# Plug-in primary contact for a 12 kV draw-out breaker

**Who needs it and why**
- Builders of medium-voltage switchgear need a tulip contact: a live plug-in socket that joins the breaker's arm to a fixed pin in the panel as the truck is racked in.
- A three-pole breaker takes six. Yearly volume: 30,000.

**What it joins**
- Panel pin: 49 mm across, with a chamfered tip.
- Arm, from its end: a full-round bead 48 mm across and 5 mm wide, a groove 42 mm across and 10.5 mm wide, then a square shoulder. The arm runs on at 49 mm.
- Racked in, the pin's tip stands 5 ± 2 mm from the arm's end.
- Pin and arm may be 2.5 mm off centre.

**Duty**
- 1250 A continuous at 50 Hz, with no more than 50 W lost even when worn.
- Faults of 31.5 kA for 4 s, 80 kA peak.
- Indoor air, -15 to 40 °C. Temperatures to IEC 62271-1.
- Joined and parted only with the breaker open.

**Targets**
- The pin reaches at least 20 mm past the point where it is gripped, at the worst truck depth.
- Sliding force on a greased pin: 200 N at most.
- Works inside a contact box of 100 mm bore, which does the insulating. Length: 65 mm at most.
- Mass: 0.9 kg at most, as it hangs on the end of the arm.

**Fitting and service**
- Nothing may be bolted to the arm or cut into it.
- One person pushes it on by hand with 250 N at most. Simple tools are allowed.
- It stays on the arm when the truck is drawn out, yet can be exchanged whole.

**Maker**
- A maker of switchgear contacts with its own press shop. Its dies can't leave a hole or web narrower than 1.2 times the sheet's thickness.

# The design

**What the brief asks of the joint**

The current has to cross two sliding joints, one on the pin and one in the arm's groove. Three cases size the contact:
- In service: 1250 A, with the pin up to 2.5 mm off centre.
- In a fault: 80 kA peak, which tries to blow the contact spots apart, then 4 s of heating.
- At fitting: the rear of the contact must open from the 42 mm groove to the 48 mm bead.

**1. Loose fingers, because a slotted tube can't bend far enough**

The simplest socket is a copper tube slotted into tongues. A 4 mm wall at 53 mm mean diameter gives about 660 mm² of copper. A tongue 45 mm long, bent 2.5 mm by an off-centre pin, would see 3 × 117,000 × 2.5 × 4 / (2 × 45²) = 870 MPa. Hard copper yields near 300 MPa.

So I separate the conductor from the spring. Thirty stiff copper fingers bridge pin and arm, each with a nose for the pin and a lug for the groove. Springs around the outside press them in. The fingers tilt and don't bend.

**2. Flat plates on edge, sized by the neck**

Each finger is a 3 mm plate standing on edge, so its profile is free. The waist is 12.9 mm deep: 30 × 12.9 × 3 = 1160 mm², or 1.1 A/mm². The narrowest place is the 7.4 mm between the ring notch and the nearest spring seat: 660 mm² in all, or 1.9 A/mm². A 31.5 kA fault heats that neck by about 50 K in 4 s (48 A/mm², no heat lost). Deeper fingers would run cooler, but they already make up about 0.6 kg.

The material is hard copper, silver plated. The standard allows silvered contacts 105 °C in air, but bare copper much less.

**3. Enough force to stay shut at 80 kA**

Two garter springs lie over the noses and two over the lugs, which shares the force almost equally. Connected, they pull with about 43 N each. Their inward force is 4 × 2π × 43 / 30 = 36 N a finger, or about 18 N at each nose and lug.

At 80 kA a finger carries 2.7 kA. The spot pushes apart with about 10⁻⁷ × 2667² × ln 50 = 3 N. Meanwhile the parallel currents draw each finger inward with 10⁻⁷ × 80,000² × 0.0385 / (0.034 × 30) = 24 N. The fault therefore tightens the grip.

A leaf spring behind every finger would also work, but it adds 30 pieces and needs a cage to push against. Four garter springs need neither.

**4. Soft springs, and no magnetic loop**

The force should hardly change as the fingers move. Each spring has 153 coils of 1.2 mm wire, 7.2 mm outside, at 0.55 N/mm. It is wound straight, 194.7 mm inside its hooks, and stretched to 253.8 mm around the fingers. With 8 N of initial tension it pulls 8 + 0.55 × 59 = 40 N at rest.

The hooks are the weak section. At 56 N, with the lugs on the bead, bending over a 3 mm lever plus direct pull gives about 1040 MPa, or 0.65 of the wire's 1600 MPa. The bend's curvature adds about a fifth on its inner side: some 1240 MPa, or 0.77. So it isn't shown that the hooks keep their shape. That must be worked out from the wire's yield strength and tried before release; if they open, they need thicker wire.

A closed magnetic ring round one phase would heat up. The wire is therefore 316 stainless, which stays non-magnetic when hard drawn, and the frame is 304.

**5. A frame that sets the bores and then lets go**

Without a stop, the springs would collapse the cluster. Two slotted rings provide it. At rest the fingers sit on the slot roots, which sets a front bore of 47.8 mm and a rear bore of 39.8 mm. Arm and pin then lift the lugs by 1.1 mm and the noses by 0.6 mm, so all the spring force goes through the contacts.

Thirty single slots would leave no room to join the rings. Even near the rim, a 3.1 mm post hole would have webs of only 0.6 mm, and the dies need 1.8 mm. I put the fingers in 15 pairs, which leaves 2.2 mm.

A one-piece cage would start as 1.6 kg of 81 mm bar. Two pressed rings and three posts weigh about 65 g.

**6. Following a pin that is off centre**

A notch in each finger straddles the front ring and holds the finger lengthwise. It has 0.8 mm of play on each side. With the pin 2.5 mm off, the frame must tilt by about 0.7°. The play allows about 0.8 / 30.5 = 1.5°.

The noses have 45° ramps that open to about 60 mm at the front, wide enough to catch the pin. The rings' 53 mm bore stands 2 mm clear of a centred pin or arm.

**7. Over the bead once, but never over the shoulder**

The lug is 9.5 mm long in the 10.5 mm groove. Its rear face is square and overlaps the shoulder by about 1.5 mm, less the shoulder's edge radius, so the entering pin can't push the contact up the arm. A lead long enough to climb the bare bead would climb the shoulder too.

I therefore give the lug only an 8° slope and add a fitter's cone of the same angle, stood on the arm's end and taken out through the front. The lugs press on its foot with about 520 N in all. The push is 520 × tan(8° + 6° to 11°) = 130 to 180 N for greased friction of 0.1 to 0.2.

**Making the pieces**
- **Fingers, 900,000 a year:** stamped from strip. The cut edge is the contact face, so nose and lug are pierced slightly full and shaved before the rest is blanked. Tumbling rounds the edges to 0.3 mm, then 8 microns of silver go on. In 3 mm strip the dies need 3.6 mm for a hole or web. The ring notch is 3.1 mm wide, the lip at the front spring seat about 2.3 mm and the ridges between twin seats about 2.2 mm. All three are open edges, which that limit doesn't name. I have yet to ask the press shop; if the limit holds for them too, they must grow.
- **Rings, 60,000:** pierced and blanked from 1.5 mm sheet, tumbled and electropolished. Front and rear are the same piece.
- **Posts, 90,000:** turned from annealed 5 mm bar and drilled at both ends, so that the rims are soft enough to roll.
- **Springs, 120,000:** wound close on a wire former, with open hooks, and stress relieved.
- **Bought in:** strip, sheet, bar and wire, but no finished pieces.

**Putting it together**
1. Stand the posts in the rear ring, put on the front ring with its slots in line, and roll the post ends over.
2. Push the 15 pairs radially into the slots and hold them with a temporary band.
3. Hook each spring into a circle and slide it over a tapered sleeve into its seats, with its joint between two pairs. The rear two go first: they hold the fingers down against the front two, which overhang the front ring.
4. Gauge both bores, check that every finger returns, and grease the noses.

**Check against the brief**
- **Loss, 50 W:** to be tested. I estimate 11 W clean, and set the worn limit at 27 micro-ohms, which is 42 W.
- **Temperature:** to be tested.
- **Fault current:** to be tested. The force balance is good, but the noses may reach about 225 °C.
- **Pin 2.5 mm off centre:** to be tested. The geometry allows about 3 mm; at 4 mm some pairs would lift off the arm.
- **Pin reach, 20 mm:** met, 23 mm at the shallowest depth.
- **Sliding force, 200 N:** open, and to be tested. 30 × 17.6 N × 0.2 = 106 N once the noses are on the pin; the entry peak is over 200 N, as listed below.
- **100 mm bore:** met. The contact is 88 mm across at rest, and its springs stay within 49 mm of the bore's centre with the pin 2.5 mm off.
- **Length, 65 mm:** met, 59 mm.
- **Mass, 0.9 kg:** met, about 0.75 kg.
- **Fitting by hand, 250 N:** to be tested; 180 N expected.
- **Stays on, comes off whole:** to be tested. A puller behind the fingers' tails should need 700 to 1300 N.

**Weak spots**
- The force peaks as the pin spreads the noses: an estimated 390 to 580 N greased, but about 1400 N on a dry pin. Grease is part of the maintenance. If the 200 N limit covers entry, even the greased peak misses it, and the noses need a flatter lead. That question to the buyer is still open.
- Fitting needs the cone, and removal needs the puller. Neither tool is in the model yet.
- The noses grip 9 mm behind the front face, so a gauge that looks for the bore deeper in will miss them.

design.py (build123d, millimetres) builds the pieces and their assembly, and ends with product, the parts list, where each made piece names the folder of its shop programs. Its other words: bodies: what moves as one, the first standing still; joins: how the copies of a body hold; joints: a tree, each at 0 in the pose drawn; flexible: thin and springy; stops: copies that meet at the end of a range; order: each copy with the way it comes from, and how far; show: about six seconds of the product at work; set: formed after fitting; bends: pressed aside as the other moves; part_of: the larger machine; in_place: wound, tied or threaded where it sits; yearly: how many are made in a year; spec: the ratings, loads, sizes and flows of such a product; tools: tool points with their payload.

FILE: design.py
"""Tulip contact of a draw-out 12 kV, 1250 A breaker, standing on its arm end (rear)."""
from math import cos, pi, radians, sin, sqrt, tan

from build123d import *


# Cluster
PAIRS = 15
STATION = 360 / PAIRS
FIRST_PAIR = 90
PAIR_ANGLES = {n + 1: FIRST_PAIR + n * STATION for n in range(PAIRS)}
HEIGHT = 59
OUTSIDE_D = 88
PIN_D = 49  # mate: fixed contact 49 of a 12 kV breaker truck (tulip 49)
ARM_SEAT_D = 42  # mate: groove of the contact arm, 10.5 wide, between its bead and a shoulder of 49
ARM_BEAD_D = 48  # full round, 5 wide
CONE_ANGLE = 8  # a side, of the fitter's cone that stands on the arm's end for fitting by hand
FRONT_BORE = PIN_D - 1.2  # the pin lifts each nose off the frame
REAR_BORE = ARM_SEAT_D - 2.2
SEATED_LIFT = (ARM_SEAT_D - REAR_BORE) / 2
LIFT = 2  # of a whole finger, by the arm and an offset pin
ROCK = 8.5  # about the front ring, as the lugs ride over the arm's bead

# Garter spring: coiled straight and close, 0.55 N/mm, and stretched 59 round the fingers.
# It pulls with 43 N on pin and arm, which gives 18 N on each nose and lug, and with 56 N while the lugs pass the bead.
# The hooks then bear 0.5 and, for that moment, 0.65 of the wire's strength.
WIRE_D = 1.2
WIRE_MPA = 1600  # hard drawn
COIL_D = 7.2
COILS = 153
INITIAL_TENSION = 8  # N
COIL_R = (COIL_D - WIRE_D) / 2
GARTER_R = (OUTSIDE_D - COIL_D) / 2
JOINT_COILS = 7  # the linked hooks take the room of so many coils
COIL_STEP = 360 / (COILS + JOINT_COILS)
JOINT_ANGLE = JOINT_COILS * COIL_STEP
FITTED_L = 2 * pi * GARTER_R  # inside the hooks
FREE_L = COILS * WIRE_D + radians(JOINT_ANGLE) * GARTER_R
HOOK_FOOT = (1.2, 1.4, 2.1)  # out, along and up from the end coil's centre
HOOK_CENTRE = (0.4, 4)  # of the eye, out and along from there
HOOK_R = 2.5
HOOK_ANGLE = 205  # the open mouth passes the other hook's wire, and the pull keeps them linked
HOOK_TILT = 20  # the eyes lie nearly flat, one through the other
FRONT_SPRINGS_Z = (53, 45)  # heights
REAR_SPRINGS_Z = (16, 8)
SPRINGS_Z = FRONT_SPRINGS_Z + REAR_SPRINGS_Z
FIRST_JOINT = FIRST_PAIR - 1.5 * STATION
JOINT_STAGGER = 7 * STATION

# Finger
FINGER_T = 3
PAIR_GAP = 0.1  # between the two fingers of a pair
BACK_R = GARTER_R
WAIST_R = 27.5
NOSE_Z = 50
NOSE_R = 5  # between two ramps of 45 degrees
LUG_Z = (4.5, 14)
LUG_R = 2.5
LEAD_ANGLE = CONE_ANGLE  # the lug rides up the cone; its square rear face stops on the shoulder as the pin enters
NOTCH_PLAY = 0.8  # at each side of the front ring: the frame tilts in it to follow a pin 3 off centre
NOTCH_R = 0.3
SEAT_R = COIL_D / 2 + 0.1
SEAT_PRESS = 0.2  # the stretched springs bear in their seats, and are drawn so far into them
RIDGE_DROP = 2  # the ridge between two seats lies below the back
BLEND_R = 2
CORNER_R = 1
EDGE_R = 0.3  # tumbled

# Support ring
RING_T = 1.5
RING_D = 2 * BACK_R  # flush with the fingers' backs, so that no spring is stretched over it
RING_BORE = 53
ROOT_R = 30.5  # slot roots, on which the fingers rest
SLOT_PLAY = 0.2  # at each side of a pair
SLOT_W = 2 * (FINGER_T + SLOT_PLAY) + PAIR_GAP
REAR_RING_Z = 1.5
FRONT_RING_Z = 38.5

# Post
POSTS = 3
POST_CIRCLE_D = 67
POST_PLACES = list(PolarLocations(POST_CIRCLE_D / 2, POSTS, FIRST_PAIR - STATION / 2))
POST_D = 5
POST_L = FRONT_RING_Z - REAR_RING_Z - RING_T
TENON_D = 3
POST_HOLE_D = TENON_D + 0.1
HOLLOW_D = 2
HOLLOW_DEPTH = 0.3  # below the ring's face
POINT_ANGLE = 118
POINT_L = HOLLOW_D / 2 / tan(radians(POINT_ANGLE / 2))
HEAD_D = 4
HEAD_H = (TENON_D - HOLLOW_D) / 2
HEAD_R = 0.4


def outward(angle, radius=1, z=0):
    return radius * cos(radians(angle)), radius * sin(radians(angle)), z


def make_finger():
    """Blanked plate: x runs out from the tulip's axis, y along it, z through the strip."""
    apex = FRONT_BORE / 2 + NOSE_R * (1 - sqrt(2))
    nose = [(apex, NOSE_Z)]
    waist = [(WAIST_R, NOSE_Z - (WAIST_R - apex)), (WAIST_R, LUG_Z[1])]
    lug_apex = REAR_BORE / 2 + LUG_R * (1 - tan(radians(45 + LEAD_ANGLE / 2)))
    lead_foot = lug_apex + (LUG_Z[1] - LUG_Z[0]) * tan(radians(LEAD_ANGLE))
    lug = [(lug_apex, LUG_Z[1])]
    back = [(lead_foot, LUG_Z[0]), (ROOT_R, LUG_Z[0]), (ROOT_R, 0), (BACK_R, 0), (BACK_R, HEIGHT)]
    mouth = [(apex + HEIGHT - NOSE_Z, HEIGHT)]
    seat_x = GARTER_R - COIL_D / 2 + SEAT_PRESS + SEAT_R
    with BuildPart() as finger:
        with BuildSketch() as outline:
            Polygon(*nose, *waist, *lug, *back, *mouth, align=None)
            for corners, radius in ((nose, NOSE_R), (lug, LUG_R), (waist + mouth, BLEND_R), (back, CORNER_R)):
                fillet([outline.vertices().sort_by_distance(corner)[0] for corner in corners], radius)
            # Twin spring seat at each end
            for upper, lower in (FRONT_SPRINGS_Z, REAR_SPRINGS_Z):
                with BuildSketch(mode=Mode.SUBTRACT):
                    with Locations((seat_x, upper), (seat_x, lower)):
                        Circle(SEAT_R)
                    with Locations((BACK_R, (upper + lower) / 2)):
                        Rectangle(2 * RIDGE_DROP, upper - lower)
                fillet(outline.vertices(Select.LAST), CORNER_R)
            # Notch over the front ring
            with Locations((WAIST_R, FRONT_RING_Z + RING_T / 2)):
                RectangleRounded(2 * (ROOT_R - WAIST_R), RING_T + 2 * NOTCH_PLAY, NOTCH_R, mode=Mode.SUBTRACT)
            fillet(outline.vertices(Select.LAST).group_by(Axis.X)[0], CORNER_R / 2)
        extrude(amount=FINGER_T / 2, both=True)
        fillet(finger.edges().filter_by(Plane.XY), EDGE_R)
    return finger.part


def make_support_ring():
    """Star plate with a slot for each pair of fingers; front and rear are alike."""
    with BuildPart() as ring:
        with BuildSketch() as plate:
            Circle(RING_D / 2)
            with PolarLocations(RING_D / 2, PAIRS, FIRST_PAIR):
                RectangleRounded(RING_D - 2 * ROOT_R, SLOT_W, SLOT_PLAY, mode=Mode.SUBTRACT)
            fillet(plate.vertices(Select.LAST).sort_by_distance((0, 0, 0))[-2 * PAIRS:], CORNER_R)
            Circle(RING_BORE / 2, mode=Mode.SUBTRACT)
            with Locations(POST_PLACES):
                Circle(POST_HOLE_D / 2, mode=Mode.SUBTRACT)
        extrude(amount=RING_T)
    return ring.part


def make_post(end_d=HEAD_D, end_h=HEAD_H, rim_r=HEAD_R):
    """Shouldered spacer; its drilled tenons pass through the rings and are rolled over them."""
    shoulder = POST_L / 2
    face = shoulder + RING_T
    floor = face - HOLLOW_DEPTH
    with BuildPart() as post:
        with BuildSketch(Plane.XZ) as half:
            Polygon((0, 0), (POST_D / 2, 0), (POST_D / 2, shoulder), (TENON_D / 2, shoulder), (TENON_D / 2, face),
                    (HOLLOW_D / 2, face), (HOLLOW_D / 2, floor), (0, floor - POINT_L), align=None)
            with Locations((HOLLOW_D / 2, face)):
                Rectangle((end_d - HOLLOW_D) / 2, end_h, align=Align.MIN)
            fillet(half.vertices().group_by(Axis.Y)[-1], rim_r)
            mirror(about=Plane.XZ)
        revolve(axis=Axis.Z)
    return post.part


def spring_line():
    """Centre line of a spring's wire from tip to tip: hook, coils, hook."""
    end = Plane(outward(-JOINT_ANGLE / 2, GARTER_R), outward(-JOINT_ANGLE / 2), (0, 0, 1))
    eye = Plane(end.location * Pos(*HOOK_CENTRE) * Rot(Y=-HOOK_TILT))
    with BuildLine() as hook:
        curl = TangentArc(end.from_local_coords((-COIL_R, 0)), end.from_local_coords(HOOK_FOOT), tangent=(0, 0, 1))
        rise = TangentArc(curl @ 1, eye.from_local_coords((HOOK_R, 0)), tangent=curl % 1)
        TangentArc(rise @ 1, eye.from_local_coords(outward(HOOK_ANGLE, HOOK_R)), tangent=rise % 1)
    # Each coil arches from the garter's inner side to its outer side, and comes back underneath
    sides = [outward((JOINT_ANGLE + k * COIL_STEP) / 2, GARTER_R - (-1) ** k * COIL_R) for k in range(2 * COILS + 1)]
    coils = [Edge.make_tangent_arc(sides[k], (0, 0, (-1) ** k), sides[k + 1]) for k in range(2 * COILS)]
    return Wire([*hook.line.rotate(Axis.X, 180).edges(), *coils, *hook.edges()])


def make_garter_spring():
    """Extension spring as it sits: stretched into a circle, its hooks linked on +x."""
    path = spring_line()
    with BuildPart() as spring:
        with BuildSketch(Plane(path @ 0, z_dir=path % 0)):
            Circle(WIRE_D / 2)
        sweep(path=path, clean=False)
    return spring.part


if __name__ == "__main__":
    finger, ring, post, spring = make_finger(), make_support_ring(), make_post(), make_garter_spring()
    in_pair = [Pos(Y=side * (FINGER_T + PAIR_GAP) / 2) * Rot(X=90) for side in (-1, 1)]
    assembly = Compound(children=[
        *[Pos(Z=z) * ring for z in (REAR_RING_Z, FRONT_RING_Z)],  # Support ring
        *[Pos(Z=FRONT_RING_Z - POST_L / 2) * place * post for place in POST_PLACES],  # Post
        *[Rot(Z=angle) * place * finger for angle in PAIR_ANGLES.values() for place in in_pair],  # Finger
        *[Pos(Z=z) * Rot(Z=FIRST_JOINT + k * JOINT_STAGGER) * spring for k, z in enumerate(SPRINGS_Z)],  # Garter spring
    ])

REAR_RING, FRONT_RING = "Support ring-1", "Support ring-2"
POST_COPIES = [f"Post-{k + 1}" for k in range(POSTS)]
PAIR_COPIES = {n: [f"Finger-{2 * n - 1}", f"Finger-{2 * n}"] for n in PAIR_ANGLES}
SPRING_COPIES = [f"Garter spring-{k + 1}" for k in range(len(SPRINGS_Z))]

# Pin and arm lift each pair in its slots; the springs return it to the slot roots
JOINTS = [{"name": f"lift {n}", "type": "slide", "on": "frame", "moves": f"pair {n}", "range": [0, LIFT],
           "at": outward(angle, (WAIST_R + ROOT_R) / 2, FRONT_RING_Z + RING_T), "axis": outward(angle), "holds_by": "load"}
          for n, angle in PAIR_ANGLES.items()]
JOINTS[0].update(type="turn-slide", about=outward(FIRST_PAIR - 90), range={"slide": [0, LIFT], "turn": [0, ROCK]})
SLIDES = {n: f"lift {n}" for n in PAIR_ANGLES} | {1: "lift 1.slide"}

product = {
    "name": "Tulip contact, 30 fingers, 1250 A",
    "yearly": 30000,
    "part_of": "draw-out vacuum circuit breaker",
    "pieces": {
        "Finger": {"folder": "finger", "material": "copper ETP", "finish": "silver"},
        "Support ring": {"folder": "support_ring", "material": "stainless steel 304", "finish": "stainless steel"},
        "Post": {"folder": "post", "material": "stainless steel 304", "finish": "stainless steel", "set": True},
        # 316 stays non-magnetic when hard drawn, as a closed ring round one phase must
        "Garter spring": {"folder": "garter_spring", "material": "stainless steel 316",
                          "finish": "stainless steel", "flexible": True},
    },
    "bodies": {"frame": [REAR_RING, FRONT_RING, *POST_COPIES, *SPRING_COPIES],
               **{f"pair {n}": pair for n, pair in PAIR_COPIES.items()}},
    "joins": [[post, ring, "stake"] for post in POST_COPIES for ring in (REAR_RING, FRONT_RING)],
    "joints": JOINTS,
    "stops": [{"joint": SLIDES[n], "at": 0, "between": [pair[0], FRONT_RING]} for n, pair in PAIR_COPIES.items()],
    "bends": [[spring, finger] for spring in SPRING_COPIES for pair in PAIR_COPIES.values() for finger in pair],
    "order": [{"put": [REAR_RING]},
              {"put": POST_COPIES, "from": [0, 0, 1], "travel": 10},
              {"put": [FRONT_RING], "from": [0, 0, 1], "travel": 10},
              *[{"put": [finger], "from": outward(angle), "travel": 30}
                for n, angle in PAIR_ANGLES.items() for finger in PAIR_COPIES[n]],
              # Each spring is opened over a tapered sleeve and let into its seats. The rear two lie between
              # the rings and go first: they hold the fingers down against the overhung front two
              *[{"put": [SPRING_COPIES[k]], "in_place": "opened"} for k in (2, 3, 1, 0)]],
    "show": [{"move": {slide: lift for slide in SLIDES.values()}, "seconds": seconds}
             for lift, seconds in ((0, 1), (SEATED_LIFT, 0.8), (0, 0.8), (0, 1.4))],
    "spec": {"mates": [["Finger-1", f"tulip {PIN_D}", [0, 0, HEIGHT], [0, 0, 1]]],
             # It goes on and comes off whole, with all four springs on
             "swap": {"pull": [0, 0, 1], "grip": "Finger-1", "live": False, "tools": True,
                      "release": "a puller's split collar behind all the fingers' tails cams the lugs over the arm's bead",
                      "fit": f"greased, by hand over a cone of {CONE_ANGLE} degrees a side and {ARM_BEAD_D} at its foot, "
                             "which comes out through the front"},
             # The loss is that of a worn contact, 27 micro-ohms; it leaves by conduction into arm and pin
             "volts": 12000, "amps": 1250, "hz": 50, "ka": 31.5, "bil_kv": 75, "watts_lost": 42, "cooling": "AN",
             "size": [OUTSIDE_D, OUTSIDE_D, HEIGHT], "grams": 750, "celsius": [-15, 105]},
}
